**Kick-off: cup-handling arm for rental tea kiosks**

Our customer rents out unattended bubble tea kiosks. Staff at each site are untrained, units are knocked about between rentals, and a kiosk that is down earns nothing. They need a small desktop robot arm that carries open cups between the stations. We will build 600 a year.

**What it must do**
- Carry a full cup, 500 g, within 1° of level.
- Take tapered cups with a 90 to 98 mm rim and a foot of up to 66 mm.
- Reach 360 mm from its turning axis to the cup's centre, gripping 40 to 200 mm above the worktop, at stations spread over 240°.
- Present the cup up to 45° to either side of the arm's line.
- Swing a full cup 120° in 3 s, and return to a station within 2 mm.
- Work 300 cups a day through a three-year rental.

**Where it lives**
- Base on the worktop: at most 200 x 160 mm, switches included. Four M5 bolts come up through the worktop on 110 x 100 mm and stand 6 to 8 mm proud.
- Mass: 4.5 kg at most, so that one person can swap it.
- Supply: 12 V, 60 W.
- Sweet tea gets spilt on it, and it is wiped with a wet cloth daily.

**Safety and service**
- The kiosk's door switch and emergency stop must stop it. It must not restart by itself.
- With power lost, a full cup may sink, but no faster than 250 mm/s.
- The depot must be able to change a failed lifting drive within an hour, using hand tools.

**Money and means**
- Factory cost aim: 650 euros.
- We are a sheet-metal and machining shop. Tooling for the whole arm is capped at 12,000 euros, and assembly is two fitters with hand tools and one bench press.

## Design

**Keeping an open cup level**

An open cup 360 mm out decides the layout. A column with a horizontal arm would hold it level, but needs a tall slide in the splash zone. A jointed arm with a motor at every joint folds up small, but one 443 g gearmotor at the elbow adds 0.443 x 9.81 x 0.14 = 0.6 N m to the shoulder. A wrist motor would also have to hold the cup level all the time, and would tip it when power goes.

So I put both lifting drives on the shoulder axis and let links do the rest. One drive turns the 140 mm upper arm. The other turns a 35 mm crank, whose rod pulls the tail of the 150 mm forearm. Two more parallelograms, joined by triangular plates at the elbow, tie the head's angle to the turret. The cup stays level even with the power off.

A parallelogram loses its grip when it folds flat. I set the levelling offsets at 62° and 143°, so the front one works between 52° and 152° and the rear one between 53° and 138°. The controller keeps the elbow between 32° and 138°, with rubber stops just outside. At 138° the wrist is 271 mm from the shoulder. Adding 38 mm from turning axis to shoulder and 102 mm from wrist to cup gives 411 mm.

**What the drives see**

I estimate 0.33 kg for forearm, triangles and head, and 0.3 kg for the upper arm with its links. Forearm and head keep their angles as the upper arm swings, so everything past the elbow loads the shoulder as if hung at the elbow: 0.83 x 9.81 x 0.14 = 1.14 N m, plus 0.2 for the arm itself, or about 1.3. The crank sees (0.5 + 0.12 + 0.09) x 9.81 x 0.15 = 1.05 N m. A 42 mm stepper with a 10:1 planetary gearbox is rated 2.6 N m at 60°/s and peaks at 3.6, so one type serves both.

The cost aim rules out a separate shoulder bearing block. The gearboxes' own bearings carry the arm: the right plate is clamped to one shaft through a hub, and the left plate runs on a thin ball bearing on the crank's hub. The right hub stops on its shaft's shoulder and alone places the linkage sideways. The left hub is bored through and clamped last, wherever its shaft ends.

**Turning, with five leads through the middle**

The base drive lifts nothing. Arm and cup have about 0.12 kg m² at full reach, and reaching 60°/s in 1 s takes 0.13 N m. A bare stepper could do that, but one 1.8° step would move the cup 13 mm. A 5.18:1 gearbox and a 24 to 48 tooth belt bring a full step down to 1.2 mm. The belt also sets the motor beside the axis and leaves the spindle hollow for the leads.

Two 6806 bearings, 10 mm between centres, take the overturning moment. The cup alone makes 2 N m, and I allow 4 with arm and turret. That is 400 N on each, against a static rating of nearly 3 kN.

A slip ring would cost too much, and leads twisted in the bore would wear. Instead they leave the spindle's foot on a reel and lie in a flat coil 430 mm long, which winds from 1.8 to 2.6 turns over the 270° range. The footprint has no room for coil and controller side by side, so the coil lies on a moulded shelf over the controller, and the shelf roofs most of the board as well.

**Head and fork**

A gripper needs another motor and more wiring over the drinks. A plain fork of 6 mm clear polycarbonate does the job: the 66 mm foot passes its 73 mm mouth with 3.6 mm a side, and the cup's taper settles in the 80 mm ring. The fork hangs on an 8 mm spindle in two flanged bearings. A sealed micro servo turns the spindle through a sliding spline, so it feels torque and no weight.

**Making 600 a year**

The tooling cap rules out a cast base and cast links. The base's floor and walls and the hood are laser-cut 5052, mostly bent. In steel, the base's roughly 280 cm³ of sheet and plate would weigh 1.4 kg more and break the mass limit. Upper arm, forearm and both levelling links are each two 3 mm 6061 plates, laser-cut and then reamed in a jig, on a bent 1.5 mm channel. Bent channels scatter in width, so at elbow and wrist the right-hand bearings locate the links, while the left plates are free to shift on theirs.

Hubs, pins and spindle are turned. Besides the jigs, tooling money goes on two small ABS moulds, shelf and reel, and a steel-rule die for the deck's foam gasket. Gearmotors, servo, 21 sealed bearings, belt, inductive home sensors, fan and connectors are bought.

**Spills and stops**

The hood's skirt hangs over the deck. Foam squeezed from 2 to 1.4 mm seals the deck and side seams. Air enters through a washable filter and leaves by low vents, and what gets in drains at the ends of the floor.

Holding brakes would eat into the cost aim, and the memo allows sinking with power lost. The stop loop puts the drivers to sleep, then relays cut the drives and short the lift motors' windings. I estimate 1.4 N m of braking plus 0.15 of gearbox friction against 1.3 N m of load, so a full cup sinks at about 110 mm/s. The drives come back only on the host's order.

**Assembly and service**

The bearing cartridge is pressed together on the bench and screwed to the deck, followed by belt drive and turret floor. The linkage is built up on the bench and lowered on with its right cheek, and the left cheek slides on from the side. The deck, complete with arm, then goes down onto the tray. To change a lifting drive, the fitter takes off the hood, loosens the hub's cap, undoes the screws of cheek and hood side, and draws both out sideways with the gearmotor. Dowels place the cheek again.

**Check against the memo**

- Payload: met on torque, at half the drives' rating. The gearboxes' shaft bearings, which carry the arm, are to be tested.
- Level within 1°: to be tested. A 0.1 mm error on a 35 mm offset tilts the cup 0.16°.
- Reach: met, 395 mm or more over the whole height band. Arc: met, 270°. Side presentation: met, 55° each way with a cup.
- 120° in 3 s: just 3 s with 1 s ramps to and from 60°/s, so there is no margin. The ramps must be cut before release: 0.8 s each would make it 2.8 s and take 0.16 N m of the base drive's 1.5. To be tested, slopping included.
- Return within 2 mm: not met as drawn, and my main worry. Up to 1° of gearbox lash becomes 0.5° after the belt, or 3.6 mm at full reach. The host could approach each station from the same side, but swings from the other side would then need a detour and overrun the 3 s. So before release the base drive needs a gearbox with at most 0.25° of lash, which leaves 0.9 mm at the cup, and a shorter motor, since such gearboxes are longer and only 0.7 mm is free under the present one; the 0.16 N m allows it. The fork needs a light spring to take up the 1.1° of play in its servo's spline, which is another 1.3 mm at the cup 66 mm out. Both cost more, and the return is then to be tested from either side. Two things are still to be worked out. One is the gearbox's make: with its motor it has 62 mm of height, and its flange and shaft decide the motor mount and the small pulley. The other is the spring's torque and fixing: it must hold the spline's teeth to one side over the fork's whole 180°, and leave the servo enough of its 0.17 N m to turn a full cup. The model below still has the present base gearbox and motor, and no spring at the fork.
- Cups: the fork's sizes suit them, but entering is to be tested. The 3.6 mm a side shrinks up the cup's taper, and the base's lash is as large until its gearbox is changed.
- Base: met, 182 x 137 mm over filter, switch and screws. Bolts: met, with nuts on the given pattern. The nuts end 5 mm above the worktop and the controller board starts at 10 mm, which suits bolts 6 to 8 mm proud.
- Mass: my estimates run from 3.4 to 3.9 kg, so met, to be confirmed on the scales.
- 12 V, 60 W: within the limit on my current budget, 3 A for the drives within a 5 A supply; to be tested.
- Spills and wiping: to be tested. The links have no bellows, only sealed bearings. The lift motors stand bare outside the hood, with unsealed plugs, so they need splash covers, which aren't drawn yet.
- Three-year duty, some 330,000 cups: to be tested, the gearboxes and the fork's servo first. Their makers' life figures are still to be obtained.
- Door switch, emergency stop and no self-restart: provided for in the circuit, to be tested. But the arm also sinks after either stop, which the memo doesn't expressly allow. The customer is still to be asked, and a no means holding brakes on the lifting drives.
- Sinking speed: estimated within the limit, to be tested with the motors hot, since warm magnets brake less and only 0.25 N m is in hand. If that runs out, brakes are needed here too. A cup much over 500 g is not held back at full reach, and the host should park the arm low before a door opens. A power cut leaves no time for that, but the memo's full cup is 500 g.
- Drive change within an hour: to be tested.
- Cost: not costed. Sheet metal, shared drives, no brakes or encoders and the gearboxes' own bearings serve it. Without encoders, a lost step shows only at the next homing.
- Tooling cap: not costed. Two small moulds, one die and simple jigs serve it. Tools: met, since nothing needs more than hand tools, jigs and the press. Whether two fitters can keep up with 600 a year has to be timed on a trial build.

design.py (build123d, millimetres) builds the pieces and their assembly, and ends with product, the parts list, where each made piece names the folder of its shop programs. Part 1 of 4:

FILE: design.py
"""Desktop parallelogram arm with a cup fork: base, shoulder, crank and tool axes."""

import math
from functools import cache

from build123d import *


def polar(radius, angle, about=(0, 0)):
    return about[0] + radius * math.cos(math.radians(angle)), about[1] + radius * math.sin(math.radians(angle))


def corners(x, y, about=0):
    return [(about + i * x, j * y) for i in (-1, 1) for j in (-1, 1)]


# Stock and standard holes
PLATE, SHEET = 3, 1.5  # on the brake each is bent at an inner radius of one thickness
M3_CLEAR, M4_CLEAR, M3_SINK = 3.4, 4.5, 6.8
CLINCH_M3, CLINCH_M4, CLINCH_M5 = 4.2, 5.4, 6.4  # holes for self-clinching nuts
DOWEL, DOWEL_PRESS, DOWEL_SLOT = 3, 2.98, 3.02
DOWEL_TRAVEL = 0.5  # of a dowel in its slot, which takes up the scatter of its distance from a round fit
POST_FLATS, POST_CORNERS = 5.5, 6.35  # hexagon of the M3 standoffs
LEAD_IN = 0.3
DRAFT, REEL_DRAFT = 0.5, 0.75  # degrees, on the moulded pieces
SHIM_T, SHIM_RIM = 0.5, 1  # between a circlip and a bearing's inner ring
CIRCLIPS = {8: (7.6, 0.9, 0.8), 12: (11.5, 1.1, 1)}  # DIN 471 by the shaft: groove, its width, and the ring's thickness

# Axes and links; the side view has x forward and y up
J1_X = 22  # base axis, ahead of the middle of the base
SHOULDER = (38, 139)
UPPER_ARM, FOREARM, LEVER = 140, 150, 35  # LEVER: crank, forearm tail and both levelling offsets
REAR_ANGLE, FRONT_ANGLE, TAIL_ANGLE = 143, 62, 12  # of the levelling offsets, and of the tail to the forearm
TOOL_X = 36  # tool axis, ahead of the wrist
YAW, LEAN, DROOP = -24, 23.5, 73
ANCHOR = polar(LEVER, REAR_ANGLE, SHOULDER)
REAR_PIVOT, FRONT_PIVOT = polar(LEVER, REAR_ANGLE), polar(LEVER, FRONT_ANGLE)
TAIL, CRANK_PIN = polar(LEVER, 180 + TAIL_ANGLE), polar(LEVER, TAIL_ANGLE)

# Base
BASE_L, BASE_W, BASE_H, BASE_R = 170, 134, 90, 4
DECK_T, DECK_EDGE = 5, 1
DECK_Z = BASE_H - DECK_T
WALL_L = BASE_L - 4 * SHEET
SEAM_Z, SEAM = 37, 0.4
FOAM, FOAM_GAP, GASKET_W = 2, 1.4, 6  # closed-cell foam under the deck and in the side seams, squeezed by 30 %
WALL_TOP, PANEL_FOOT = DECK_Z - FOAM_GAP, SEAM_Z + FOAM_GAP  # the deck rests on the pillars, which set the squeeze
CASE_SCREW_X, CASE_SCREW_Z = 76, (32, 52, 72)
VENTS, VENT_PITCH, VENT_L, VENT_W, VENT_Z, VENT_ANGLE = 11, 9, 24, 3, 21.5, 135
LEFT_VENTS = 4  # those behind the controller
END_GAP = 0.3  # on each side of an end panel in the tray, for the coat and the bends' scatter
END_W, END_FLANGE, END_FOOT = BASE_W - 2 * (PLATE + END_GAP), 15, 7  # return flanges
PILLARS, PILLAR_D, PILLAR_H = corners(72, 45), 10, DECK_Z - PLATE  # pillars
PILLAR_TAP = 10
BENCH_NUTS = corners(55, 50)  # M5, for bolts through the worktop that stand 6 to 8 over it
POWER_AT, JACK_AT, STOP_AT, USB_AT, DOOR_AT = (28, 52), (28, 24), (-28, 56), (-26, 24), (0, 72)  # rear wall
ROCKER_CUT, JACK_HOLE, STOP_HOLE, USB_HOLE, DOOR_HOLE = (19.2, 13), 12.2, 16.2, 16.2, 8.2
FAN_Z, FAN, FAN_T, FAN_PITCH = 40, 40, 10, 32  # front wall
GRILLE_W, GRILLE_PITCH, GRILLE = 3, 5, (22, 31, 36, 37, 36, 31, 22)
FILTER, FILTER_T, PAD_T, FILTER_BARB = 44, 2.5, 3, 0.7  # the fan draws through it, and blows out at the vents
BOARD_X, BOARD_Z, BOARD_L, BOARD_W, BOARD_T = 28, 10, 74, 118, 1.6  # controller
BOARD_HOLES = corners(32, 34)
SOCKETS = {  # on the controller: x, y, ways and turn; the deck's leads plug in along its left edge, beside the shelf
    "base motor": (-28, 47.5, 4, 90), "crank motor": (-14, 47.5, 4, 90), "shoulder motor": (0, 47.5, 4, 90),
    "crank sensor": (-16, 55, 3, 90), "shoulder sensor": (-4, 55, 3, 90), "base sensor": (30, 55, 3, 90),
    "fan": (31, 47.5, 2, 90), "stop loop": (-31, -21, 5, 0), "usb": (-31, -50.5, 4, 0),  # stop button and door socket share the only plug of five ways
}
DRIVERS = {"base": (-15, 19), "shoulder": (23, 19), "crank": (4, 19)}
SUPPLY_AT, SOCKET_PITCH, SUPPLY_PITCH, SOCKET_H, PLUG_H, SUPPLY_PLUG_H = (-31, 22), 2.5, 3.96, 7, 10, 16.5  # JST XH and VH
SERVO_PLUG_AT, SERVO_PLUG_H = (-29, 55), 17.6  # Molex Micro-Fit 3.0: the 5 V servo's plug fits no socket of 12 V

# Cable shelf: it roofs the controller, screens it from the vents and fences the coil of the turret's leads
SHELF_POST, SHELF_ENDS, SHELF_SIDES, SKIRT_FOOT, FENCE_TOP, LIP_TOP = 20, (-13, 66), (-61.5, 43), 9, 53, 65
SHELF_Z, SHELF_T, SHELF_BOSS, SHELF_HOLES = 35, 2, 7.5, [(BOARD_X + x, y) for x, y in BOARD_HOLES]
SHELF_ROOT, FENCE_CORNER = SHELF_T / 2, 2 * SHELF_T  # radii: where a wall meets the floor, and outside the fence's corners
SHELF_TOP, NOSE_X, NOSE_R, SILL, DRAIN_X, DRAIN_W = SHELF_Z + SHELF_T, 49, 6, 2, 34, 4  # the leads enter the fence round its nose
LOOM_D, LOOM_SCREW, LOOM_NUT, COVER_NUT = 8, 12, (44, 60), (0, 60)  # the P-clip on its lip: bore and reach to the screw; x and z of its screw, and of the cover's
COVER_FOOT, COVER_KNEE, COVER_END, COVER_ROOF, COVER_FALL = 53.5, 67, 52, 19.5, 10  # the cover hooks over the lip, roofs the sockets and drips clear of the board
BUNDLE_W, BUNDLE_H = 6.2, 7.4  # the five leads, two wide
COIL = (38, 34, 29.5, 34, 31, 26.5, 23, 24, 20)  # radius at each quarter turn: 430 long, it winds from 1.8 to 2.6 turns between the base's stops

# Base axis
BIG_BORE, BIG_OD, BIG_W, BIG_INNER, BIG_OUTER = 30, 42, 7, 33.6, 38.6  # bearing 6806 and its abutments
HOUSING_D, HOUSING_PILOT, HOUSING_TOP, HOUSING_FOOT, HOUSING_LIP = 66, 50, 100, 81.5, 1.5
HOUSING_SCREWS = [polar(28.5, a) for a in (45, 135, 225, 315)]
BIG_Z = (HOUSING_FOOT + HOUSING_LIP, HOUSING_TOP - BIG_W)
BIG_SPACER = BIG_Z[1] - BIG_Z[0] - BIG_W
SPINDLE_FOOT, SPINDLE_BORE, SPINDLE_PILOT, SPINDLE_PILOT_H = 50, 16.1, 18, 3
LINER_D, LINER_BORE, LINER_FOOT, LINER_TOP = 16, 14, 58, 113  # a four-way plug passes it beside the other leads
REEL_D, REEL_Z, REEL_T, BELL_R, ROOT_R = 62, 47.5, 1.5, 3, 0.5  # the reel in the spindle's foot: a flange over the coil, and a bell mouth
CORE_D, CORE_FOOT, CORE_GAP = 32, 38, (-85, -12)  # the leads are tied to its core, and go in between these angles
KEY_W, KEY_Z, KEY_H, KEY_PLAY = 4, 50.5, 1.2, 0.4  # its key, in a slot of the spindle
SEAL_L, SEAL_COLLAR, SEAL_SQUEEZE = 6, 1, 1
LEADS = {  # through the spindle: diameter, place in the seal, and place in the bundle (outward, up)
    "shoulder motor": (3.5, (-0.5, -4.3), (1.3, -1.75)), "crank motor": (3.5, (-0.5, 4.3), (1.3, 1.75)),
    "shoulder sensor": (2.5, (-4.4, -1.7), (-1.6, -2.45)), "crank sensor": (2.5, (-4.4, 1.7), (-1.6, 2.45)), "servo": (2.4, (-0.5, 0), (-1.7, 0)),
}
SPINDLE_SCREWS, SPINDLE_DOWEL = [polar(12, a) for a in (45, 135, 225, 315)], (12, 0)
SPINDLE_TAP, WHEEL_BORE, NUT_PITCH, RELIEF_D, RELIEF_W = 8, 25, 1.5, 22.7, 3  # locknut KMK 5, M25 x 1.5
WHEEL_Z, WHEEL_SET_Z, WHEEL_FLAT, WHEEL_FLAT_W = 60, 66, 11.5, 5
BELT_PITCH, BELT_W, BELT_TEETH, BELT_Z, BELT_C = 3, 9, 75, 75, 57.35  # HTD 3M
WHEEL_TEETH, WHEEL_FACE, WHEEL_RIM_D, WHEEL_RIM_T = 48, 10, 50, 0.8  # the large pulley's flanges guide the belt, clear of the housing
PINION_TEETH, PINION_FACE, PINION_SET_Z, PINION_TOP, PINION_WASHER = 24, 11, 83, 86.5, (16, 8.4, 1.6)  # the washer lies on the shaft's shoulder
PINION_POCKET, PINION_POCKET_H = 22, 3  # in the deck's underside
MOTOR_X, MOUNT_T, MOUNT_L, MOUNT_W, MOUNT_SLOT = J1_X - BELT_C, 2, 52, 62, 3
LONG_POST, MOUNT_POST = 20, 18
MOUNT_POSTS, MOUNT_Z = corners(19, 26), DECK_Z - MOUNT_POST - MOUNT_T

# Gearmotors: NEMA 17 frame, planetary head with pilot 22, four M3 on 28 and a shaft of 8 with a flat
FRAME, GEARBOX_D, GEARBOX_PILOT = 42.3, 36, 22
LIFT_UNIT, BASE_UNIT = (25, 38), (27.3, 34)  # lengths of gearbox and motor
GEARBOX_SCREWS = [polar(14, a) for a in (0, 90, 180, 270)]
SHAFT_D, SHAFT_L, SHAFT_FLAT, SHAFT_FLAT_L = 8, 20, 3, 15
SHAFT_COLLAR, SHAFT_STEP = 11, 3  # the shaft's shoulder, and its height over the mounting face; no piece bears on a shaft's end
PINION_Z = MOUNT_Z + SHAFT_STEP + PINION_WASHER[2]
TIE_SCREWS, TIE_SCREW_L, TIE_RECESS = corners(15.5, 15.5), 30, 2.5  # in the motor's back
MOTOR_TURN, LEAD_R = 45, 25.5  # the motors stand on a corner; their leads run at this radius

# Layers of the linkage: inner faces of the plates, from the middle plane
PIN, PIN_FIT, SEAT, BEARING_W, RIM_T, RIM_D = 5, 4.99, 9.99, 4, 0.8, 11.6  # flanged bearing MF105
PROUD = BEARING_W - RIM_T - PLATE
GAP, END_PLAY = 0.5, 0.4  # END_PLAY: a pin ends short of its stack, so that its screw clamps the inner rings
FORE_Z, UPPER_Z = 9, 13.5
LEVEL_Z = UPPER_Z + PLATE + GAP
OUTER_Z = LEVEL_Z + PLATE + GAP
STUB_D, STUB_PRESS, STUB_HEAD_D, STUB_HEAD_T, STUB_SEAT, JOURNAL = 6, 6.03, 7.5, 1.2, PLATE + GAP - PROUD, BEARING_W - END_PLAY
STUB_LEAD = 0.2
FLOAT, FLOAT_SEAT = STUB_SEAT - PLATE, 10.01  # one bearing locates each link; the others float this far each way, or slide in their seat
CHEEK_Z = LEVEL_Z + RIM_T + STUB_SEAT
CRANK_Z = PLATE / 2 + GAP
COLLAR_D, BUSH_D, BUSH_PRESS, BUSH_COLLAR, PIN_TAP = 7, 7, 7.03, 8, 8
PIN_END = OUTER_Z - PROUD + JOURNAL

# Turret
FLOOR_Z, FLOOR_T = 104, 6
FLOOR_TOP, EDGE_Z, EDGE_TAP = FLOOR_Z + FLOOR_T, FLOOR_Z + FLOOR_T / 2, 7
CHEEK_T, CHEEK_TOP, CHEEK_REAR, CHEEK_NOSE, RECESS_D = 6, 165, 1, 20, 36.5
CHEEK_SCREWS, CHEEK_DOWELS, DOWEL_L = (-4, 61), (10, 52), 8  # each cheek slides onto its dowels from the side
EAR_ENDS, EAR_TOP, EAR_ROOT = (-8, 64), FLOOR_TOP + 7, 2
CLIP_AT, CLIP_D, CLIP_SCREW, CLIP_BAND, CLIP_LEGS = (-15, 30.5), 6, 11, 1.2, 2.6  # P-clips on the floor
HOOD_REAR, HOOD_FRONT, HOOD_FOOT, HOOD_TOP, HOOD_CHAMFER, HOOD_R, HOOD_BEND = -55, 66, 93, 167, 15, 19, 3
HOOD_IN = CHEEK_Z + CHEEK_T + LONG_POST
SLOT_REAR, SLOT_W, SLOT_R, APRON_TOP = -14, 43, 2, 120
HOOD_POSTS, HOOD_SIDE_SCREWS, HOOD_END_SCREW, APRON_SCREW = [(18, 160), (7, 138)], (-47, 50), 35, 13
GROMMET_AT, GROMMET_HOLE, GROMMET_NOTCH = polar(LEAD_R, MOTOR_TURN, SHOULDER), 6, 4.5
FLOOR_WINDOWS, FLOOR_WINDOW = [(-33, -21), (-33, 21)], (20, 22)
HUB_D, HUB_L, HUB_SPIGOT, HUB_STEP, HUB_NOSE = 28, 7, 12, 14, 14
HUB_SCREWS, HUB_SPLIT, SPLIT_W = [polar(11, a) for a in (-45, 0, 45)], SHAFT_FLAT - GAP, HUB_L + GAP  # the shaft's flat stands proud of the split
CAP_L, CAP_T, CAP_SCREW, CAP_TAP, CAP_Z = 22, 6, 7.5, 7, PLATE + HUB_L / 2  # two screws clamp the cap on the flat
HUB_TURNS = (-90, -130)  # on upper arm and crank: the caps face the rear, where a key reaches them
SUPPORT_SEAT, SUPPORT_RIM = 17.99, 19.5  # flanged bearing F6701

# Homing and end stops
# A flag covers its sensor over one end of the range, so the sensor tells the way home from any pose.
# The crank homes first, at a droop of 42: there the elbow is within its limits and the fork over the worktop at any lean. The shoulder follows, at a lean of 52.
# Then the arm is drawn in, and the base turns the short way to straight ahead: its flag covers the sensor from there to the right stop.
YAW_RANGE, LEAN_RANGE, DROOP_RANGE, OVERRUN, WIDEST = (-135, 135), (0, 85), (-10, 90), 3, 140  # WIDEST: the elbow's opening stop
FLAG_R, LUG_R, LUG_CORNER, SENSOR_ANGLE, STOP_ANGLE, OPENING_ANGLE = 24, 28, 1, 215, 280, 6
SENSOR_AT, STOP_PIN_AT, OPENING_AT = polar(FLAG_R, SENSOR_ANGLE, SHOULDER), polar(FLAG_R, STOP_ANGLE, SHOULDER), polar(FLAG_R, OPENING_ANGLE)
BARREL, BARREL_SEAT, BARREL_L, LOCK_L, LOCK_MOUTH, SENSOR_WAY = 4, 4.1, (18, 25), 8, 6, 7  # smooth sensors, locked from the cheeks' rear edges
STOP_PIN, STOP_PIN_PRESS, STOP_PIN_L, BUFFER_D, RUBBER_BORE, RUBBER_L = 5, 4.98, (14, 26), 8, 4.8, 7
RUBBER_ANGLE = math.degrees(math.asin(BUFFER_D / 2 / FLAG_R))
STOP_EDGES = (STOP_ANGLE - RUBBER_ANGLE - OVERRUN, STOP_ANGLE + RUBBER_ANGLE + OVERRUN)  # of the lugs, at the ends of a range
UPPER_LUGS = [(SENSOR_ANGLE - 100, STOP_EDGES[0] - 90 + LEAN_RANGE[0]), (STOP_EDGES[1] - 90 + LEAN_RANGE[1], 315)]
CRANK_LUGS = [(TAIL_ANGLE, STOP_EDGES[0] - 180 + DROOP_RANGE[0]), (STOP_EDGES[1] - 180 + DROOP_RANGE[1], 360 + OPENING_ANGLE - RUBBER_ANGLE - WIDEST)]
HOME_R, TARGET_W, TARGET_T, TARGET_ARC, TARGET_GAP = 40, 10, 2, 190, 0.8  # the base's flag is stainless, and switches its sensor at 1.7
SENSOR_D, SENSOR_L, SENSOR_GAP = 5, 25, 0.5  # SENSOR_GAP: at the aluminium flags, which switch at 0.85
HOME_AT, DOG_AT, TARGET_SCREWS = (HOME_R, 0), (-HOME_R, 0), [polar(HOME_R, a) for a in (12, 90)]  # the dog is the head of the flag's third screw
DOG_THREAD, DOG_D, STOP_POST_L, TARGET_Z = 4, 7, 16, FLOOR_Z - TARGET_T
DOG_ANGLE = 2 * math.degrees(math.asin((DOG_D + BUFFER_D) / 4 / HOME_R))
STOP_POSTS = [polar(HOME_R, 180 + yaw + math.copysign(OVERRUN + DOG_ANGLE, yaw)) for yaw in YAW_RANGE]

# Links
BOSS, SHOULDER_BOSS, CRANK_BOSS = 7.5, 15, 19
LINK_DOWEL_L = 6  # two set each plate on its channel: one in a hole that is reamed in line through both flanges, one in a slot
UPPER_DOWELS, REAR_DOWELS, FRONT_DOWELS = [(36, 0), (103, 0)], [(45, 12.5), (98, 12.5)], [(43, 2.5), (111, 2.5)]
UPPER_HALF, UPPER_SCREWS, UPPER_WEB, UPPER_FLANGE = 8, (46, 92), (30, 108), 13
TIES, TIE_W, TIE_T, TIE_NOTCH, TIE_Y, TIE_DEPTH = (53, 99), 2.5, 1, 3, 9, 4
BUFFER_AT, BUFFER_POST, BUFFER_L = (95, -11), 5, 26
FORE_HALF, TAIL_BOSS, FORE_SCREWS, FORE_WEB, FORE_FLANGE = 9, 6, (18, 75, 132), (12, 138), 14
LEAD_CLIPS, LEAD_CLIP_Z, COUPLING_X, COUPLING = (32, 118), 2.2, 75, (28, 9, 7)  # the servo lead's clips and plug in the forearm
REAR_BACK, REAR_EDGE, REAR_SCREWS, REAR_WEB, REAR_FLANGE = 21.5, -4, [(35, 12.5), (108, 12.5)], (26, 119), 14
REAR_LIP_X, REAR_LIP, REAR_LIP_ANGLE, REAR_LIP_W, REAR_HOLE = 124, 7, 38, 25, (127, 4)
REAR_SPOTS, SPOT_D = (82, 94, 106), 4
FRONT_BACK, FRONT_EDGE, FRONT_SCREWS, FRONT_WEB, FRONT_FLANGE = 11, -2.5, [(33, 2.5), (121, 2.5)], (18, 132), 13.5
LEVEL_BOSS, ROD_HALF = 6.5, 3.5

# Head and tool axis
HEAD_FOOT, HEAD_FRONT, HEAD_SCREW, HEAD_DOWEL = -12, 32, 27, 17
BLOCK_Z, BLOCK_T, BLOCK_REAR, BLOCK_FRONT, BLOCK_NOSE = -10, 8, 12, 32, 10
TOOL_D, TOOL_FIT, TOOL_OD, TOOL_SEAT, TOOL_RIM, TOOL_COLLAR = 8, 7.99, 14, 13.99, 15.6, 9.6  # flanged bearing MF148
BLOCK_MID, BLOCK_TOP = BLOCK_Z + BLOCK_T / 2, BLOCK_Z + BLOCK_T
SERVO_L, SERVO_W, SERVO_HOLES, SERVO_OFFSET, SERVO_EAR, SERVO_NOSE, SPLINE, SPLINE_H = 22.8, 12.2, 27.8, 5.3, 2.5, 10.8, 4.8, 3
SERVO_X, SERVO_BACK, SERVO_POSTS = TOOL_X - SERVO_OFFSET, 15.9, [(22, -11), (22, 11)]
BRIDGE_Z, BRIDGE_REAR, BRIDGE_NOSE, POST_TIE_Z = BLOCK_TOP + LONG_POST, 12.5, 48, 13
SERVO_Z = BRIDGE_Z + PLATE + SERVO_EAR
TOOL_CLIP_Z, TOOL_PLAY = BLOCK_TOP + RIM_T + SHIM_T, 0.2  # the spindle hangs on the upper bearing by a circlip, with this play under the lower
TOOL_TOP, SOCKET_BORE = SERVO_Z - SERVO_NOSE - GAP, 5  # the servo's spline slides in its top end, and takes torque alone
SPLINE_TEETH, SPLINE_ROOT, SPLINE_PLAY = 21, 4.3, 0.04  # the micro servo's spline, 21 T
FLANGE_D, FLANGE_T, FLANGE_PILOT, FLANGE_PILOT_H = 20, 4.5, 5, 2
FLANGE_Z = BLOCK_Z - RIM_T - TOOL_PLAY - LEAD_IN - FLANGE_T
FORK_SCREWS, FORK_PILOT = [polar(7, a) for a in (60, 180, 300)], FLANGE_PILOT - 0.2
CUP_X, CUP_R, PRONG, PRONG_ANGLE = 66, 40, 6, 67  # a cup of 90 to 98 at the rim enters the mouth of 73 by its foot, and sits by its taper
FORK_T, FORK_ROOT, FORK_NECK, FORK_FILLET, PRONG_SWELL = 6, 12, 24, 4, 2.5  # the prongs widen to 10 at the root

LOW = (Align.CENTER, Align.CENTER, Align.MIN)
HIGH = (Align.CENTER, Align.CENTER, Align.MAX)
FLIP = Rot(180, 0, 0)


def rim(circles):
    """The outline that runs anticlockwise round circles (x, y, radius) on their tangents; a negative radius is a hollow."""
    ways = []
    for (x0, y0, r0), (x1, y1, r1) in zip(circles, circles[1:] + circles[:1]):
        ways.append(math.degrees(math.atan2(y1 - y0, x1 - x0) + math.asin((r0 - r1) / math.hypot(x1 - x0, y1 - y0))))
    edges = []
    for k, (x, y, r) in enumerate(circles):
        come, go, ahead = ways[k - 1], ways[k], circles[(k + 1) % len(circles)]
        sweep = (go - come) % 360 if r > 0 else -((come - go) % 360)
        if r:
            edges.append(Edge.make_three_point_arc(*(polar(r, come + sweep * f - 90, (x, y)) for f in (0, 0.5, 1))))
        edges.append(Edge.make_line(polar(r, go - 90, (x, y)), polar(ahead[2], go - 90, ahead)))
    return Face(Wire(edges))


def turned(profile):
    """The half section (diameter, z) of a round piece."""
    return Face(Wire.make_polygon([(d / 2, 0, z) for d, z in profile]))


def mouths(at, t):
    """Both ends of a hole through a plate that lies on z = 0, each facing outward."""
    return Pos(*at, t), Pos(*at) * FLIP


def ring_sector(inner, outer, start, end):
    with BuildSketch(mode=Mode.PRIVATE) as sector:
        with BuildLine():
            for radius in (inner, outer):
                CenterArc((0, 0), radius, start, end - start)
            for angle in (start, end):
                Line(polar(inner, angle), polar(outer, angle))
        make_face()
    return sector.sketch


def channel_section(width, height, t):
    """A U of sheet across X, open upward."""
    outer, inner = width / 2, width / 2 - t
    with BuildSketch(mode=Mode.PRIVATE) as section:
        add(rim([(outer - 2 * t, 2 * t, 2 * t), (outer, height, 0), (inner, height, 0), (inner - t, 2 * t, -t), (t - inner, 2 * t, -t), (-inner, height, 0), (-outer, height, 0), (2 * t - outer, 2 * t, 2 * t)]))
    return section.sketch


# ---------------------------------------------------------------- base


def vent_places(side):
    return [(k - (VENTS - 1) / 2) * VENT_PITCH for k in range(VENTS if side < 0 else LEFT_VENTS)]


def make_tray():
    with BuildPart() as tray:
        extrude(Plane.YZ * channel_section(BASE_W, SEAM_Z, PLATE), amount=WALL_L / 2, both=True)
        for j in (-1, 1):
            with BuildSketch(Plane.XZ):
                with Locations(*[(x, VENT_Z) for x in vent_places(j)]):
                    SlotOverall(VENT_L, VENT_W, rotation=VENT_ANGLE)
                with Locations((-CASE_SCREW_X, CASE_SCREW_Z[0]), (CASE_SCREW_X, CASE_SCREW_Z[0])):
                    Circle(M3_CLEAR / 2)
            extrude(amount=-j * BASE_W, mode=Mode.SUBTRACT)
        with Locations(*BENCH_NUTS):
            Hole(CLINCH_M5 / 2)
        with Locations(*SHELF_HOLES):
            Hole(CLINCH_M3 / 2)
        with Locations(*[Pos(x, y) * FLIP for x, y in PILLARS]):
            CounterSinkHole(M3_CLEAR / 2, M3_SINK / 2, PLATE, 90)
    return tray.part


def make_side_panel():
    with BuildPart() as panel:
        with BuildSketch():
            with Locations((0, PANEL_FOOT)):
                Rectangle(WALL_L, WALL_TOP - PANEL_FOOT, align=(Align.CENTER, Align.MIN))
            with Locations(*[(i * CASE_SCREW_X, z) for i in (-1, 1) for z in CASE_SCREW_Z[1:]]):
                Circle(M3_CLEAR / 2, mode=Mode.SUBTRACT)
        extrude(amount=PLATE)
    return panel.part


def rear_openings():
    with BuildSketch(mode=Mode.PRIVATE) as openings:
        with Locations(POWER_AT):
            Rectangle(*ROCKER_CUT)
        for at, d in ((JACK_AT, JACK_HOLE), (STOP_AT, STOP_HOLE), (USB_AT, USB_HOLE), (DOOR_AT, DOOR_HOLE)):
            with Locations(at):
                Circle(d / 2)
    return openings.sketch


def front_openings():
    with BuildSketch(mode=Mode.PRIVATE) as openings:
        for k, length in enumerate(GRILLE):
            with Locations((0, FAN_Z + (k - len(GRILLE) // 2) * GRILLE_PITCH)):
                SlotOverall(length, GRILLE_W)
        with Locations(*[(x, FAN_Z + y) for x, y in corners(FAN_PITCH / 2, FAN_PITCH / 2)]):
            Circle(M3_CLEAR / 2)
    return openings.sketch


def end_panel(openings):
    with BuildPart() as panel:
        extrude(Plane.XZ.offset(-END_FOOT) * channel_section(END_W, END_FLANGE, SHEET), amount=WALL_TOP - END_FOOT, dir=(0, 1, 0))
        with Locations((0, SEAM)):
            Box(END_W - 6 * SHEET, END_FOOT - SEAM, SHEET, align=(Align.CENTER, Align.MIN, Align.MIN))
        extrude(openings, amount=SHEET, dir=(0, 0, 1), mode=Mode.SUBTRACT)
        with Locations(*[Pos(0, y, BASE_L / 2 - CASE_SCREW_X) * Rot(0, 90, 0) for y in CASE_SCREW_Z]):
            Hole(CLINCH_M3 / 2, END_W)
    return panel.part


def make_rear_panel():
    return end_panel(rear_openings())


def make_front_panel():
    return end_panel(front_openings())


def make_deck():
    with BuildPart() as deck:
        with BuildSketch():
            RectangleRounded(BASE_L, BASE_W, BASE_R)
            with Locations((J1_X, 0)):
                Circle(HOUSING_PILOT / 2, mode=Mode.SUBTRACT)
        extrude(amount=DECK_T)
        top = deck.faces().sort_by(Axis.Z)[-1]
        chamfer(top.outer_wire().edges(), DECK_EDGE)
        chamfer(deck.faces().sort_by(Axis.Z)[-1].inner_wires()[0].edges(), LEAD_IN)
        with Locations(*PILLARS):
            Hole(M4_CLEAR / 2)
        with Locations((J1_X, 0)):
            with Locations(*HOUSING_SCREWS):
                Hole(3 / 2)
            with Locations(HOME_AT):
                Hole(SENSOR_D / 2)
            with Locations(*[(x, y, DECK_T) for x, y in STOP_POSTS]):
                CounterSinkHole(STOP_PIN_PRESS / 2, STOP_PIN_PRESS / 2 + LEAD_IN, DECK_T, 90)
        with Locations(*[(MOTOR_X + x, y, DECK_T) for x, y in MOUNT_POSTS]):
            CounterSinkHole(M3_CLEAR / 2, M3_SINK / 2, DECK_T, 90)
        with Locations((MOTOR_X, 0)):
            Hole(PINION_POCKET / 2, PINION_POCKET_H)
    return deck.part


def make_deck_gasket():
    with BuildPart() as gasket:  # at its free thickness
        with BuildSketch():
            RectangleRounded(BASE_L, BASE_W, BASE_R)
            RectangleRounded(BASE_L - 2 * GASKET_W, BASE_W - 2 * GASKET_W, BASE_R, mode=Mode.SUBTRACT)
        extrude(amount=FOAM)
    return gasket.part


def make_pillar():
    with BuildPart() as pillar:
        Cylinder(PILLAR_D / 2, PILLAR_H, align=LOW)
        chamfer(pillar.edges().filter_by(GeomType.CIRCLE), LEAD_IN)
        Hole(3 / 2, PILLAR_TAP)
        with Locations((0, 0, PILLAR_H)):
            Hole(4 / 2, PILLAR_TAP)
    return pillar.part


def make_board():
    with BuildPart() as board:
        with BuildSketch():
            RectangleRounded(BOARD_L, BOARD_W, 3)
            with Locations(*BOARD_HOLES):
                Circle(3.2 / 2, mode=Mode.SUBTRACT)
            with Locations(SUPPLY_AT):
                with GridLocations(0, SUPPLY_PITCH, 1, 2):
                    Circle(1.7 / 2, mode=Mode.SUBTRACT)
        extrude(amount=BOARD_T)
    return board.part


SHELF_STAND = SHELF_Z - BOARD_Z - BOARD_T - SHELF_POST
LIP_HOLES = [((x, SHELF_SIDES[1], z - SHELF_Z), d) for (x, z), d in ((COVER_NUT, M3_CLEAR), (LOOM_NUT, M4_CLEAR))]


def fence_outline(inset):
    (rear, front), (right, left), r = SHELF_ENDS, SHELF_SIDES, FENCE_CORNER
    return rim([(front - inset, left - inset, 0), *[(x, y, r - inset) for x, y in ((rear + r, left - r), (rear + r, right + r), (front - r, right + r))]])


def shelf_moulding():
    (rear, front), (right, left), t, r = SHELF_ENDS, SHELF_SIDES, SHELF_T, FENCE_CORNER
    plan, room = fence_outline(0), fence_outline(t)
    ring = plan - room
    with BuildPart(mode=Mode.PRIVATE) as shelf:
        extrude(plan, amount=t, dir=(0, 0, 1), taper=DRAFT)  # floor
        extrude(ring, amount=t + SILL, dir=(0, 0, 1), taper=DRAFT)  # sill
        with BuildSketch():  # fence, with its mouth and nose
            add(ring)
            with Locations((NOSE_X, left - NOSE_R)):
                Rectangle(front - t - NOSE_X, NOSE_R, align=Align.MIN, mode=Mode.SUBTRACT)
                add(ring_sector(NOSE_R - t, NOSE_R, 0, 90))
        extrude(amount=FENCE_TOP - SHELF_Z, dir=(0, 0, 1), taper=DRAFT)
        with BuildSketch():  # lip
            with Locations((rear + r, left - t)):
                Rectangle(NOSE_X - rear - r, t, align=Align.MIN)
        extrude(amount=LIP_TOP - SHELF_Z, taper=DRAFT)
        with BuildSketch():  # skirt, which turns the rear corner
            add(ring)
            with Locations((rear, right)):
                Rectangle(front - r - rear, r, align=Align.MIN, mode=Mode.INTERSECT)
        extrude(amount=SHELF_Z - SKIRT_FOOT, dir=(0, 0, -1), taper=DRAFT)
        with BuildSketch():
            with Locations(*SHELF_HOLES):
                Circle(SHELF_BOSS / 2)
        extrude(amount=-SHELF_STAND, taper=2 * DRAFT)
        under, over = shelf.faces().filter_by(Plane.XY).sort_by(SortBy.AREA)[-2:].sort_by(Axis.Z)
        skirt_root = [edge for edge in under.edges() if room.outer_wire().distance_to(edge @ 0.5) < 1e-3]
        fillet([*over.edges(), *skirt_root], SHELF_ROOT)
        fillet([edge for edge in shelf.edges().filter_by(GeomType.CIRCLE) if abs(edge.radius - SHELF_BOSS / 2) < 1e-3], ROOT_R)  # the bosses' roots
        with BuildSketch(Plane.XY.offset(t)):  # a gap that drains down the skirt's outside
            with Locations((DRAIN_X, right + t)):
                Rectangle(DRAIN_W, 3 * t)
        extrude(amount=FENCE_TOP - SHELF_Z, taper=-DRAFT, mode=Mode.SUBTRACT)
        with Locations(*[(x, y, t) for x, y in SHELF_HOLES]):  # the coil slides over these heads
            CounterSinkHole(M3_CLEAR / 2, M3_SINK / 2, t + SHELF_STAND, 90)
    return shelf.part


def make_cable_shelf():
    with BuildPart() as shelf:
        add(shelf_moulding())
        for at, d in LIP_HOLES:
            with Locations(Pos(*at) * Rot(-90, 0, 0)):
                Hole(d / 2, SHELF_T)
    return shelf.part


def make_socket_cover():
    """Its flange lies on y = 0; z is the height over the shelf's underside."""
    (rear, front), t, foot, knee = SHELF_ENDS, SHEET, COVER_FOOT - SHELF_Z, (SHEET, COVER_KNEE - SHELF_Z)
    roots = [polar(r, 90 - COVER_FALL, knee) for r in (t, 2 * t)]
    tips = [polar(COVER_ROOF, -COVER_FALL, root) for root in roots]
    with BuildPart() as cover:
        section = rim([(-t, foot, 0), (0, foot, 0), (*knee, -t), (*tips[0], 0), (*tips[1], 0), (*knee, 2 * t)])
        extrude(Plane.YZ.offset(rear) * section, amount=COVER_END - rear, dir=(1, 0, 0))
        extrude(Plane.YZ.offset(COVER_END) * rim([(*at, 0) for at in (roots[0], *tips, roots[1])]), amount=front - COVER_END, dir=(1, 0, 0))
        for (x, z), d in ((COVER_NUT, CLINCH_M3), (LOOM_NUT, CLINCH_M4)):
            with Locations(Pos(x, 0, z - SHELF_Z) * Rot(-90, 0, 0)):
                Hole(d / 2, t)
    return cover.part


# ---------------------------------------------------------------- base axis

HOUSING_FIT, BIG_SEAT, BIG_JOURNAL = HOUSING_PILOT - 0.04, BIG_OD - 0.01, BIG_BORE + 0.01


def make_housing():
    c, lip = GAP, HOUSING_FOOT + HOUSING_LIP
    with BuildPart() as housing:
        revolve(turned([(BIG_OUTER, HOUSING_FOOT), (HOUSING_FIT - 2 * c, HOUSING_FOOT), (HOUSING_FIT, HOUSING_FOOT + c), (HOUSING_FIT, BASE_H), (HOUSING_D, BASE_H), (HOUSING_D, HOUSING_TOP - c), (HOUSING_D - 2 * c, HOUSING_TOP), (BIG_SEAT + 2 * c, HOUSING_TOP), (BIG_SEAT, HOUSING_TOP - c), (BIG_SEAT, lip), (BIG_OUTER, lip)]), Axis.Z)
        with Locations(*HOUSING_SCREWS):
            Hole(M3_CLEAR / 2, HOUSING_TOP)
    return housing.part


def make_retainer():
    with BuildPart() as retainer:
        with BuildSketch():
            Circle(HOUSING_D / 2)
            Circle(BIG_OUTER / 2, mode=Mode.SUBTRACT)
            with Locations(*HOUSING_SCREWS):
                Circle(M3_CLEAR / 2, mode=Mode.SUBTRACT)
        extrude(amount=SHEET)
    return retainer.part


def sleeve(outside, bore, length):
    with BuildPart() as tube:
        Cylinder(outside / 2, length, align=LOW)
        Hole(bore / 2)
    return tube.part


OUTER_SPACER, SPACER_BORE, SPACER_RIB = (BIG_OD - 0.2, BIG_OUTER, BIG_SPACER), BIG_BORE + 0.2, BIG_OUTER - 0.4


def make_inner_spacer():
    with BuildPart() as spacer:
        Cylinder(BIG_INNER / 2, BIG_SPACER, align=LOW)
        with Locations((0, 0, GAP)):  # the rib centres the outer spacer while the housing goes over it
            Cylinder(SPACER_RIB / 2, BIG_SPACER - 2 * GAP, align=LOW)
        Hole(SPACER_BORE / 2)
    return spacer.part


def make_outer_spacer():
    return sleeve(*OUTER_SPACER)


WHEEL_FIT, PILOT_FIT, SPINDLE_STEP, RELIEF_Z = WHEEL_BORE - 0.03, SPINDLE_PILOT - 0.03, BIG_Z[0] + GAP, WHEEL_Z


def make_spindle():
    c, top = GAP, FLOOR_Z + SPINDLE_PILOT_H
    with BuildPart() as spindle:
        revolve(turned([(SPINDLE_BORE + 2 * LEAD_IN, SPINDLE_FOOT), (WHEEL_BORE - 2, SPINDLE_FOOT), (WHEEL_BORE, SPINDLE_FOOT + 1), (WHEEL_BORE, RELIEF_Z), (RELIEF_D, RELIEF_Z), (RELIEF_D, RELIEF_Z + RELIEF_W), (WHEEL_FIT, RELIEF_Z + RELIEF_W), (WHEEL_FIT, SPINDLE_STEP), (BIG_JOURNAL - 2 * c, SPINDLE_STEP), (BIG_JOURNAL, SPINDLE_STEP + c), (BIG_JOURNAL, HOUSING_TOP), (BIG_INNER, HOUSING_TOP), (BIG_INNER, FLOOR_Z), (PILOT_FIT, FLOOR_Z), (PILOT_FIT, top - LEAD_IN), (PILOT_FIT - 2 * LEAD_IN, top), (SPINDLE_BORE + 2 * LEAD_IN, top), (SPINDLE_BORE, top - LEAD_IN), (SPINDLE_BORE, SPINDLE_FOOT + LEAD_IN)]), Axis.Z)
        with Locations(*[(x, y, FLOOR_Z) for x, y in SPINDLE_SCREWS]):
            Hole(3 / 2, SPINDLE_TAP)
        with Locations((*SPINDLE_DOWEL, FLOOR_Z)):
            Hole(DOWEL_PRESS / 2, DOWEL_L / 2)
        with Locations((WHEEL_FLAT, 0, WHEEL_SET_Z)):  # flat for the pulley's set screw
            Box(WHEEL_BORE, WHEEL_BORE, WHEEL_FLAT_W, align=(Align.MIN, Align.CENTER, Align.CENTER), mode=Mode.SUBTRACT)
        with BuildSketch(Plane.YZ):  # slot for the reel's key
            with Locations((0, SPINDLE_FOOT)):
                SlotCenterToCenter(2 * (KEY_Z - SPINDLE_FOOT), KEY_W, rotation=90)
        extrude(amount=WHEEL_BORE, mode=Mode.SUBTRACT)
    return spindle.part


TIED_R, TIED_Z = (CORE_D + BUNDLE_W) / 2, CORE_FOOT + TIE_T + BUNDLE_H / 2  # the bundle's middle at the core's tie
TIE_WINDOW = ((CORE_D - REEL_T) / 2, 0, TIED_Z + BUNDLE_H / 2)


def make_cable_reel():
    t, seat, slope = REEL_T, WHEEL_BORE - 2, 2 * math.tan(math.radians(REEL_DRAFT))
    mouth, tip = LINER_BORE + slope * (LINER_FOOT - REEL_Z), LINER_D - slope * (LINER_FOOT - SPINDLE_FOOT)
    hollow, thinning = CORE_D - 2 * t, slope * (REEL_Z - CORE_FOOT)
    with BuildPart() as reel:
        revolve(turned([
            (mouth, REEL_Z), (hollow, REEL_Z), (hollow + thinning, CORE_FOOT), (CORE_D - thinning, CORE_FOOT), (CORE_D, REEL_Z), (REEL_D, REEL_Z), (REEL_D, REEL_Z + t),
            (seat, REEL_Z + t), (seat, SPINDLE_FOOT), (LINER_D, SPINDLE_FOOT), (tip, LINER_FOOT), (LINER_BORE, LINER_FOOT),
        ]), Axis.Z)
        under, over = [rings.sort_by(SortBy.RADIUS) for rings in reel.edges().filter_by(GeomType.CIRCLE).group_by(Axis.Z)[1:3]]
        fillet([*under[1:3], over[0]], ROOT_R)
        fillet(under[0], BELL_R)
        with BuildSketch(Plane.XY.offset(REEL_Z)):  # gap in the core
            add(ring_sector(hollow / 2 - t, CORE_D / 2 + t, *CORE_GAP))
        extrude(amount=REEL_Z - CORE_FOOT, dir=(0, 0, -1), taper=-REEL_DRAFT, mode=Mode.SUBTRACT)
        with Locations(((CORE_D - t) / 2, 0, CORE_FOOT)):  # notch and window for the tie
            Box(3 * t, TIE_NOTCH, TIE_T, align=LOW, mode=Mode.SUBTRACT)
        with Locations(TIE_WINDOW):
            Box(3 * t, TIE_NOTCH, 2 * t, align=LOW, mode=Mode.SUBTRACT)
        with Locations(((LINER_D - GAP) / 2, 0, SPINDLE_FOOT)):  # key
            Box((seat - LINER_D) / 2, KEY_W - KEY_PLAY, KEY_H, align=(Align.MIN, Align.CENTER, Align.MIN))
    return reel.part


def make_home_target():
    with BuildPart() as target:
        with BuildSketch():
            add(ring_sector(HOME_R - TARGET_W / 2, HOME_R + TARGET_W / 2, 0, TARGET_ARC))
            for places, d in ((TARGET_SCREWS, 3), ([DOG_AT], M4_CLEAR)):
                with Locations(*places):
                    Circle(d / 2, mode=Mode.SUBTRACT)
        extrude(amount=TARGET_T)
    return target.part


def make_motor_mount():
    with BuildPart() as mount:
        with BuildSketch():
            RectangleRounded(MOUNT_L, MOUNT_W, 4)
            Circle(GEARBOX_PILOT / 2 + 0.1, mode=Mode.SUBTRACT)
            with Locations(*GEARBOX_SCREWS):
                Circle(M3_CLEAR / 2, mode=Mode.SUBTRACT)
            with Locations(*MOUNT_POSTS):  # slots to tighten the belt
                SlotCenterToCenter(MOUNT_SLOT, M3_CLEAR, mode=Mode.SUBTRACT)
        extrude(amount=MOUNT_T)
    return mount.part


# ---------------------------------------------------------------- turret

FLOOR_REAR, FLOOR_FRONT, CHEEK_MID = HOOD_REAR + SHEET, HOOD_FRONT - SHEET, CHEEK_Z + CHEEK_T / 2
FLOOR_FITS = [((0, 0), SPINDLE_PILOT), *[((x, j * CHEEK_MID), DOWEL_PRESS) for x in CHEEK_DOWELS for j in (-1, 1)]]
FLOOR_THREADS = [(DOG_AT, DOG_THREAD), *[((x, j * CHEEK_MID), 3) for x in CHEEK_SCREWS for j in (-1, 1)], *[((CLIP_AT[0], j * (CLIP_AT[1] + CLIP_SCREW)), 4) for j in (-1, 1)]]
FLOOR_EDGE_HOLES = [  # place and outward direction of the hood's screws
    *[(x, j * HOOD_IN, 0, j) for j in (-1, 1) for x in HOOD_SIDE_SCREWS],
    *[(x, j * HOOD_END_SCREW, i, 0) for x, i in ((FLOOR_REAR, -1), (FLOOR_FRONT, 1)) for j in (-1, 1)],
    *[(FLOOR_FRONT, j * APRON_SCREW, 1, 0) for j in (-1, 1)],
]


def make_turret_floor():
    with BuildPart() as floor:
        with BuildSketch():
            with Locations(((FLOOR_REAR + FLOOR_FRONT) / 2, 0)):
                RectangleRounded(FLOOR_FRONT - FLOOR_REAR, 2 * HOOD_IN, 2)
            with Locations(*FLOOR_WINDOWS):
                RectangleRounded(*FLOOR_WINDOW, 6, mode=Mode.SUBTRACT)
            with Locations(SPINDLE_DOWEL):  # the pilot centres the floor, and the dowel only clocks it
                SlotCenterToCenter(DOWEL_TRAVEL, DOWEL_SLOT, mode=Mode.SUBTRACT)
        extrude(amount=FLOOR_T)
        chamfer(floor.faces().sort_by(Axis.Z)[0].inner_wires().sort_by(SortBy.LENGTH)[0].edges(), LEAD_IN)
        for at, d in FLOOR_FITS:
            with Locations(*mouths(at, FLOOR_T)):
                CounterSinkHole(d / 2, d / 2 + LEAD_IN, FLOOR_T, 90)
        with Locations(*SPINDLE_SCREWS):
            Hole(M3_CLEAR / 2)
        with Locations(*[(x, y, FLOOR_T) for x, y in TARGET_SCREWS]):
            CounterSinkHole(M3_CLEAR / 2, M3_SINK / 2, FLOOR_T, 90)
        for at, d in FLOOR_THREADS:
            with Locations(at):
                Hole(d / 2)
        with Locations(*[Plane((x, y, FLOOR_T / 2), z_dir=(i, j, 0)) for x, y, i, j in FLOOR_EDGE_HOLES]):
            Hole(3 / 2, EDGE_TAP)
    return floor.part


CHEEK_GEARBOX_HOLES, STUB_RECESS = [polar(14, MOTOR_TURN + a, SHOULDER) for a in (0, 90, 180, 270)], 8


def cheek_outline():
    (rear, front), root = EAR_ENDS, EAR_TOP + EAR_ROOT
    return rim([
        (rear, FLOOR_TOP, 0), (front, FLOOR_TOP, 0), (front, EAR_TOP, 0), (front - 7, root, -EAR_ROOT), (*SHOULDER, CHEEK_NOSE), (SHOULDER[0] - 12, CHEEK_TOP - 5, 5),
        (CHEEK_REAR + 6, CHEEK_TOP - 5, 5), (CHEEK_REAR + 5, SHOULDER[1], 5), (CHEEK_REAR - EAR_ROOT, root, -EAR_ROOT), (rear, EAR_TOP, 0),
    ])


def make_right_cheek():
    with BuildPart() as cheek:
        extrude(cheek_outline(), amount=CHEEK_T, dir=(0, 0, 1))
        with Locations((*SHOULDER, CHEEK_T)):
            CounterBoreHole(GEARBOX_PILOT / 2, RECESS_D / 2, CHEEK_T - PLATE, CHEEK_T)
        with Locations((*ANCHOR, CHEEK_T)):
            CounterBoreHole(STUB_D / 2, STUB_RECESS / 2, CHEEK_T - PLATE, CHEEK_T)
        for at, d in ((SHOULDER, GEARBOX_PILOT), (ANCHOR, STUB_D)):
            with Locations((*at, PLATE)):
                CounterSinkHole(d / 2, d / 2 + LEAD_IN, PLATE, 90)
        for places, d in ((CHEEK_GEARBOX_HOLES, M3_CLEAR), (HOOD_POSTS, 3), ([SENSOR_AT], BARREL_SEAT), ([STOP_PIN_AT], STOP_PIN_PRESS)):
            with Locations(*places):
                Hole(d / 2, CHEEK_T)
        with Locations((*STOP_PIN_AT, CHEEK_T)):
            CounterSinkHole(STOP_PIN_PRESS / 2, STOP_PIN_PRESS / 2 + LEAD_IN, CHEEK_T, 90)
        with Locations(Pos(CHEEK_REAR, SENSOR_AT[1], CHEEK_T / 2) * Rot(0, -90, 0)):  # for the sensor's lock screw
            CounterBoreHole(3 / 2, M3_CLEAR / 2, LOCK_MOUTH, SENSOR_AT[0] - CHEEK_REAR)
        with Locations(*[Pos(x, FLOOR_TOP, CHEEK_T / 2) * Rot(90, 0, 0) for x in CHEEK_SCREWS]):
            Hole(M3_CLEAR / 2, EAR_TOP - FLOOR_TOP)
        with BuildSketch(Plane.XZ.offset(-FLOOR_TOP)):  # slots for the dowels, open to the inner face
            rear, front = CHEEK_DOWELS
            with Locations((front, 0)):
                SlotCenterToCenter(CHEEK_T, DOWEL_SLOT, rotation=90)
            with Locations((rear, 0)):  # the front slot places the cheek; this one is wider, and only its end squares it
                RectangleRounded(DOWEL_SLOT + DOWEL_TRAVEL, CHEEK_T + DOWEL_SLOT, DOWEL_SLOT / 2)
        extrude(amount=-DOWEL_L / 2 - GAP, mode=Mode.SUBTRACT)
    return cheek.part


def other_hand(piece):
    with BuildPart() as mirrored:
        add(mirror(piece, Plane.XY, mode=Mode.PRIVATE))
    return mirrored.part


def make_left_cheek():
    return other_hand(make_right_cheek())


HOOD_KNEE = HOOD_BEND * math.tan(math.radians(22.5))
HOOD_CORNERS = [(HOOD_FRONT - HOOD_R, HOOD_TOP - HOOD_R, HOOD_R), (HOOD_REAR + HOOD_CHAMFER + HOOD_KNEE, HOOD_TOP - HOOD_BEND, HOOD_BEND), (HOOD_REAR + HOOD_BEND, HOOD_TOP - HOOD_CHAMFER - HOOD_KNEE, HOOD_BEND)]


def hood_outline(inset):
    return rim([(HOOD_REAR + inset, HOOD_FOOT, 0), (HOOD_FRONT - inset, HOOD_FOOT, 0), *[(x, y, r - inset) for x, y, r in HOOD_CORNERS]])


def make_hood():
    with BuildPart() as hood:
        extrude(hood_outline(0) - hood_outline(SHEET), amount=HOOD_IN + SHEET, both=True)
        with BuildSketch(Plane.XZ):  # the slot for the links is open to the front
            with Locations((SLOT_REAR, 0)):
                RectangleRounded(HOOD_TOP, SLOT_W, SLOT_R, align=(Align.MIN, Align.CENTER))
        extrude(amount=-HOOD_TOP, mode=Mode.SUBTRACT)
        with Locations(*[Pos(0, EDGE_Z, j * HOOD_END_SCREW) * Rot(0, 90, 0) for j in (-1, 1)]):
            Hole(M3_CLEAR / 2, HOOD_TOP)
    return hood.part


def make_hood_side():
    with BuildPart() as side:
        with BuildSketch():
            add(hood_outline(SHEET + SEAM))
            for places, d in (([SHOULDER], GEARBOX_D + 1), ([GROMMET_AT], GROMMET_HOLE), (HOOD_POSTS + [(x, EDGE_Z) for x in HOOD_SIDE_SCREWS], M3_CLEAR)):
                with Locations(*places):
                    Circle(d / 2, mode=Mode.SUBTRACT)
            with Locations(SENSOR_AT):  # the sensor is set and drawn out through here
                Circle(SENSOR_WAY / 2, mode=Mode.SUBTRACT)
            with Locations(Pos(*GROMMET_AT) * Rot(0, 0, MOTOR_TURN)):  # the grommet goes in from the edge with its lead
                Rectangle(HOOD_R, GROMMET_NOTCH, align=(Align.MIN, Align.CENTER), mode=Mode.SUBTRACT)
        extrude(amount=SHEET)
    return side.part

def make_apron():
    with BuildPart() as apron:  # closes the slot under the arm
        with BuildSketch():
            with Locations((0, HOOD_FOOT)):
                RectangleRounded(SLOT_W - 1, APRON_TOP - HOOD_FOOT, 1, align=(Align.CENTER, Align.MIN))
            with Locations((-APRON_SCREW, EDGE_Z), (APRON_SCREW, EDGE_Z)):
                Circle(M3_CLEAR / 2, mode=Mode.SUBTRACT)
        extrude(amount=SHEET)
    return apron.part


# One chain places the linkage sideways: the drive hub butts on its shaft's shoulder, and the crank hub is held in the upper arm's support bearing.
HUB_FIT, HUB_JOURNAL, HUB_BODY, HUB_SHOULDER = HUB_SPIGOT - 0.02, HUB_SPIGOT - 0.01, PLATE + HUB_L, UPPER_Z - PROUD - CRANK_Z
DRIVE_FOOT, HUB_CLIP_Z = UPPER_Z + SHAFT_STEP - CHEEK_Z, HUB_SHOULDER + BEARING_W + SHIM_T
HUB_GROOVE = (CIRCLIPS[HUB_SPIGOT][0], HUB_CLIP_Z, HUB_CLIP_Z + CIRCLIPS[HUB_SPIGOT][1])
HUB_END = HUB_GROOVE[2] + 1.1


def groove(shaft, d, start, end):
    """A circlip's groove in a half section that runs upward."""
    return [(shaft, start), (d, start), (d, end), (shaft, end)]


def split_hub(foot, nose):
    """A spigot for its plate, a bore right through, and a body that is cut open to the shaft's flat."""
    c, end = LEAD_IN, nose[-1][1]
    bore = [(SHAFT_D + 2 * c, end), (SHAFT_D, end - c), (SHAFT_D, foot + c), (SHAFT_D + 2 * c, foot)]
    with BuildPart() as hub:
        revolve(turned([(HUB_FIT - 2 * c, foot), (HUB_FIT, foot + c), (HUB_FIT, PLATE), (HUB_D, PLATE), (HUB_D, HUB_BODY), (HUB_STEP, HUB_BODY), *nose, *bore]), Axis.Z)
        with Locations((-HUB_SPLIT, 0, CAP_Z)):
            Box(HUB_D, HUB_D, SPLIT_W, align=(Align.MAX, Align.CENTER, Align.CENTER), mode=Mode.SUBTRACT)
        with Locations(*[(x, y, HUB_BODY) for x, y in HUB_SCREWS]):
            Hole(3 / 2, HUB_L)
        with Locations(*[Pos(-HUB_SPLIT, j * CAP_SCREW, CAP_Z) * Rot(0, -90, 0) for j in (-1, 1)]):
            Hole(3 / 2, CAP_TAP)
    return hub.part


def make_drive_hub():
    return split_hub(DRIVE_FOOT, [(HUB_STEP, HUB_NOSE)])


def make_crank_hub():
    c, end = LEAD_IN, HUB_END
    return split_hub(0, [(HUB_STEP, HUB_SHOULDER), (HUB_JOURNAL, HUB_SHOULDER), *groove(HUB_JOURNAL, *HUB_GROOVE), (HUB_JOURNAL, end - c), (HUB_JOURNAL - 2 * c, end)])


def make_hub_cap():
    with BuildPart() as cap:
        Box(CAP_T, CAP_L, CAP_T, align=LOW)
        with Locations((0, -CAP_SCREW), (0, CAP_SCREW)):
            Hole(M3_CLEAR / 2)
    return cap.part


# ---------------------------------------------------------------- links


def sector(start, end):
    with BuildSketch(mode=Mode.PRIVATE) as lug:
        with BuildLine():
            Polyline(polar(LUG_R, end), (0, 0), polar(LUG_R, start))
            CenterArc((0, 0), LUG_R, start, end - start)
        make_face()
    return lug.sketch


def link_plate(circles, fits, screws=(), holes=(), lugs=()):
    """A plate with its reamed fits (place, diameter), its screw holes that are sunk in the upper face, its plain ones, and its lugs (from, to)."""
    outline = rim(circles)
    with BuildPart() as plate:
        with BuildSketch() as plan:
            add([outline, *[sector(*angles) for angles in lugs]])
            if lugs:
                fillet([corner for corner in plan.vertices() if all(corner.distance_to(blend) > 0.01 for blend in outline.vertices())], LUG_CORNER)
        extrude(amount=PLATE)
        for at, d in fits:
            with Locations(*mouths(at, PLATE)):
                CounterSinkHole(d / 2, d / 2 + LEAD_IN, PLATE, 90)
        for at in holes:
            with Locations(at):
                Hole(M3_CLEAR / 2, PLATE)
        for x, y in screws:
            with Locations((x, y, PLATE)):
                CounterSinkHole(M3_CLEAR / 2, M3_SINK / 2, PLATE, 90)
    return plate.part


def dowelled(places):
    return [(at, DOWEL_PRESS) for at in places]


ORIGIN = (0, 0)
UPPER_RIM = [(*ORIGIN, SHOULDER_BOSS), (24, -UPPER_HALF - 15, -15), (BUFFER_AT[0] - 9, -UPPER_HALF - 4, -4), (*BUFFER_AT, 4.5), (BUFFER_AT[0] + 9, -UPPER_HALF - 4, -4), (UPPER_ARM, 0, UPPER_HALF), (24, UPPER_HALF + 15, -15)]
FORE_RIM = [(*TAIL, TAIL_BOSS), (0, -FORE_HALF - 20, -20), (FOREARM, 0, FORE_HALF), (*ORIGIN, FORE_HALF)]
RIGHT_UPPER_FITS, LEFT_UPPER_FITS = ([(ORIGIN, d), ((UPPER_ARM, 0), BUSH_D), *dowelled(UPPER_DOWELS)] for d in (HUB_SPIGOT, SUPPORT_SEAT))
RIGHT_FORE_FITS, LEFT_FORE_FITS = ([(TAIL, PIN), (ORIGIN, d), ((FOREARM, 0), PIN)] for d in (SEAT, FLOAT_SEAT))
REAR_FITS, FRONT_FITS = [(ORIGIN, SEAT), ((UPPER_ARM, 0), STUB_D), *dowelled(REAR_DOWELS)], [(ORIGIN, STUB_D), ((FOREARM, 0), STUB_D), *dowelled(FRONT_DOWELS)]
TRIANGLE_FITS = [(at, SEAT) for at in (ORIGIN, FRONT_PIVOT, REAR_PIVOT)]
CRANK_FITS, ROD_FITS = [(ORIGIN, HUB_SPIGOT), (CRANK_PIN, STUB_D)], [(ORIGIN, SEAT), ((UPPER_ARM, 0), SEAT)]
HEAD_FITS = [(ORIGIN, SEAT), (FRONT_PIVOT, SEAT), ((HEAD_DOWEL, BLOCK_MID), DOWEL)]
UPPER_PLACES, FORE_PLACES, BUFFER_PLACES = [(x, 0) for x in UPPER_SCREWS], [(x, 0) for x in FORE_SCREWS], [BUFFER_AT, OPENING_AT]
UPPER_HUB_HOLES, CRANK_HUB_HOLES = ([tuple(Vector(at).rotate(Axis.Z, turn))[:2] for at in HUB_SCREWS] for turn in HUB_TURNS)


def make_right_upper_plate():
    return link_plate(UPPER_RIM, RIGHT_UPPER_FITS, UPPER_PLACES, BUFFER_PLACES + UPPER_HUB_HOLES, UPPER_LUGS)


def make_left_upper_plate():
    return other_hand(link_plate(UPPER_RIM, LEFT_UPPER_FITS, UPPER_PLACES, BUFFER_PLACES))


def make_right_forearm_plate():
    return link_plate(FORE_RIM, RIGHT_FORE_FITS, FORE_PLACES)


def make_left_forearm_plate():
    return other_hand(link_plate(FORE_RIM, LEFT_FORE_FITS, FORE_PLACES))


def make_right_rear_plate():
    circles = [(*ORIGIN, BOSS), (16, REAR_EDGE - 10, -10), (68, REAR_EDGE - 6, -6), (80, REAR_EDGE + 1, 4), (92, REAR_EDGE - 6, -6), (UPPER_ARM - 14, REAR_EDGE - 10, -10), (UPPER_ARM, 0, LEVEL_BOSS), (REAR_LIP_X - 1, REAR_BACK - 8, 8), (REAR_WEB[0] - 2, REAR_BACK - 8, 8)]
    return link_plate(circles, REAR_FITS, REAR_SCREWS, [REAR_HOLE])


def make_left_rear_plate():
    return other_hand(make_right_rear_plate())


def make_right_front_plate():
    circles = [(*ORIGIN, LEVEL_BOSS), (13, FRONT_EDGE - 8, -8), (66, FRONT_EDGE - 8, -8), (79, 8 - LEVEL_BOSS, 8), (FOREARM, 0, LEVEL_BOSS), (FOREARM - 12, FRONT_BACK - 8, 8), (FRONT_WEB[0] - 2, FRONT_BACK - 8, 8)]
    return link_plate(circles, FRONT_FITS, FRONT_SCREWS)


def make_left_front_plate():
    return other_hand(make_right_front_plate())


def make_triangle():
    return link_plate([(*at, BOSS) for at, _ in TRIANGLE_FITS], TRIANGLE_FITS)


def make_crank():
    throat = polar(LEVEL_BOSS + 5, TAIL_ANGLE - 90, polar(CRANK_BOSS + 2.5, TAIL_ANGLE))  # it clears the upper arm's post when the elbow is folded
    return link_plate([(*ORIGIN, CRANK_BOSS), (*throat, -5), (*CRANK_PIN, LEVEL_BOSS)], CRANK_FITS, holes=CRANK_HUB_HOLES, lugs=CRANK_LUGS)


def make_drive_rod():
    near, far, side = 16, UPPER_ARM - 16, ROD_HALF + 10  # inside the rear link
    circles = [(*ORIGIN, BOSS), (near, -side, -10), (far, -side, -10), (UPPER_ARM, 0, BOSS), (far, side, -10), (near, side, -10)]
    return link_plate(circles, ROD_FITS)


def from_back(back, places):
    return [(x, back - y) for x, y in places]


# Each channel: its ends, its width, its flanges' height, its nuts, and its dowels' hole and slot (along it, from its back)
UPPER_CHANNEL = (UPPER_WEB, 2 * UPPER_Z, UPPER_FLANGE, from_back(UPPER_HALF, UPPER_PLACES), from_back(UPPER_HALF, UPPER_DOWELS))
FORE_CHANNEL = (FORE_WEB, 2 * FORE_Z, FORE_FLANGE, from_back(FORE_HALF, FORE_PLACES), [])  # the wrist and tail pins set its plates
REAR_CHANNEL = (REAR_WEB, 2 * LEVEL_Z, REAR_FLANGE, from_back(REAR_BACK, REAR_SCREWS), from_back(REAR_BACK, REAR_DOWELS))
FRONT_CHANNEL = (FRONT_WEB, 2 * LEVEL_Z, FRONT_FLANGE, from_back(FRONT_BACK, FRONT_SCREWS), from_back(FRONT_BACK, FRONT_DOWELS))
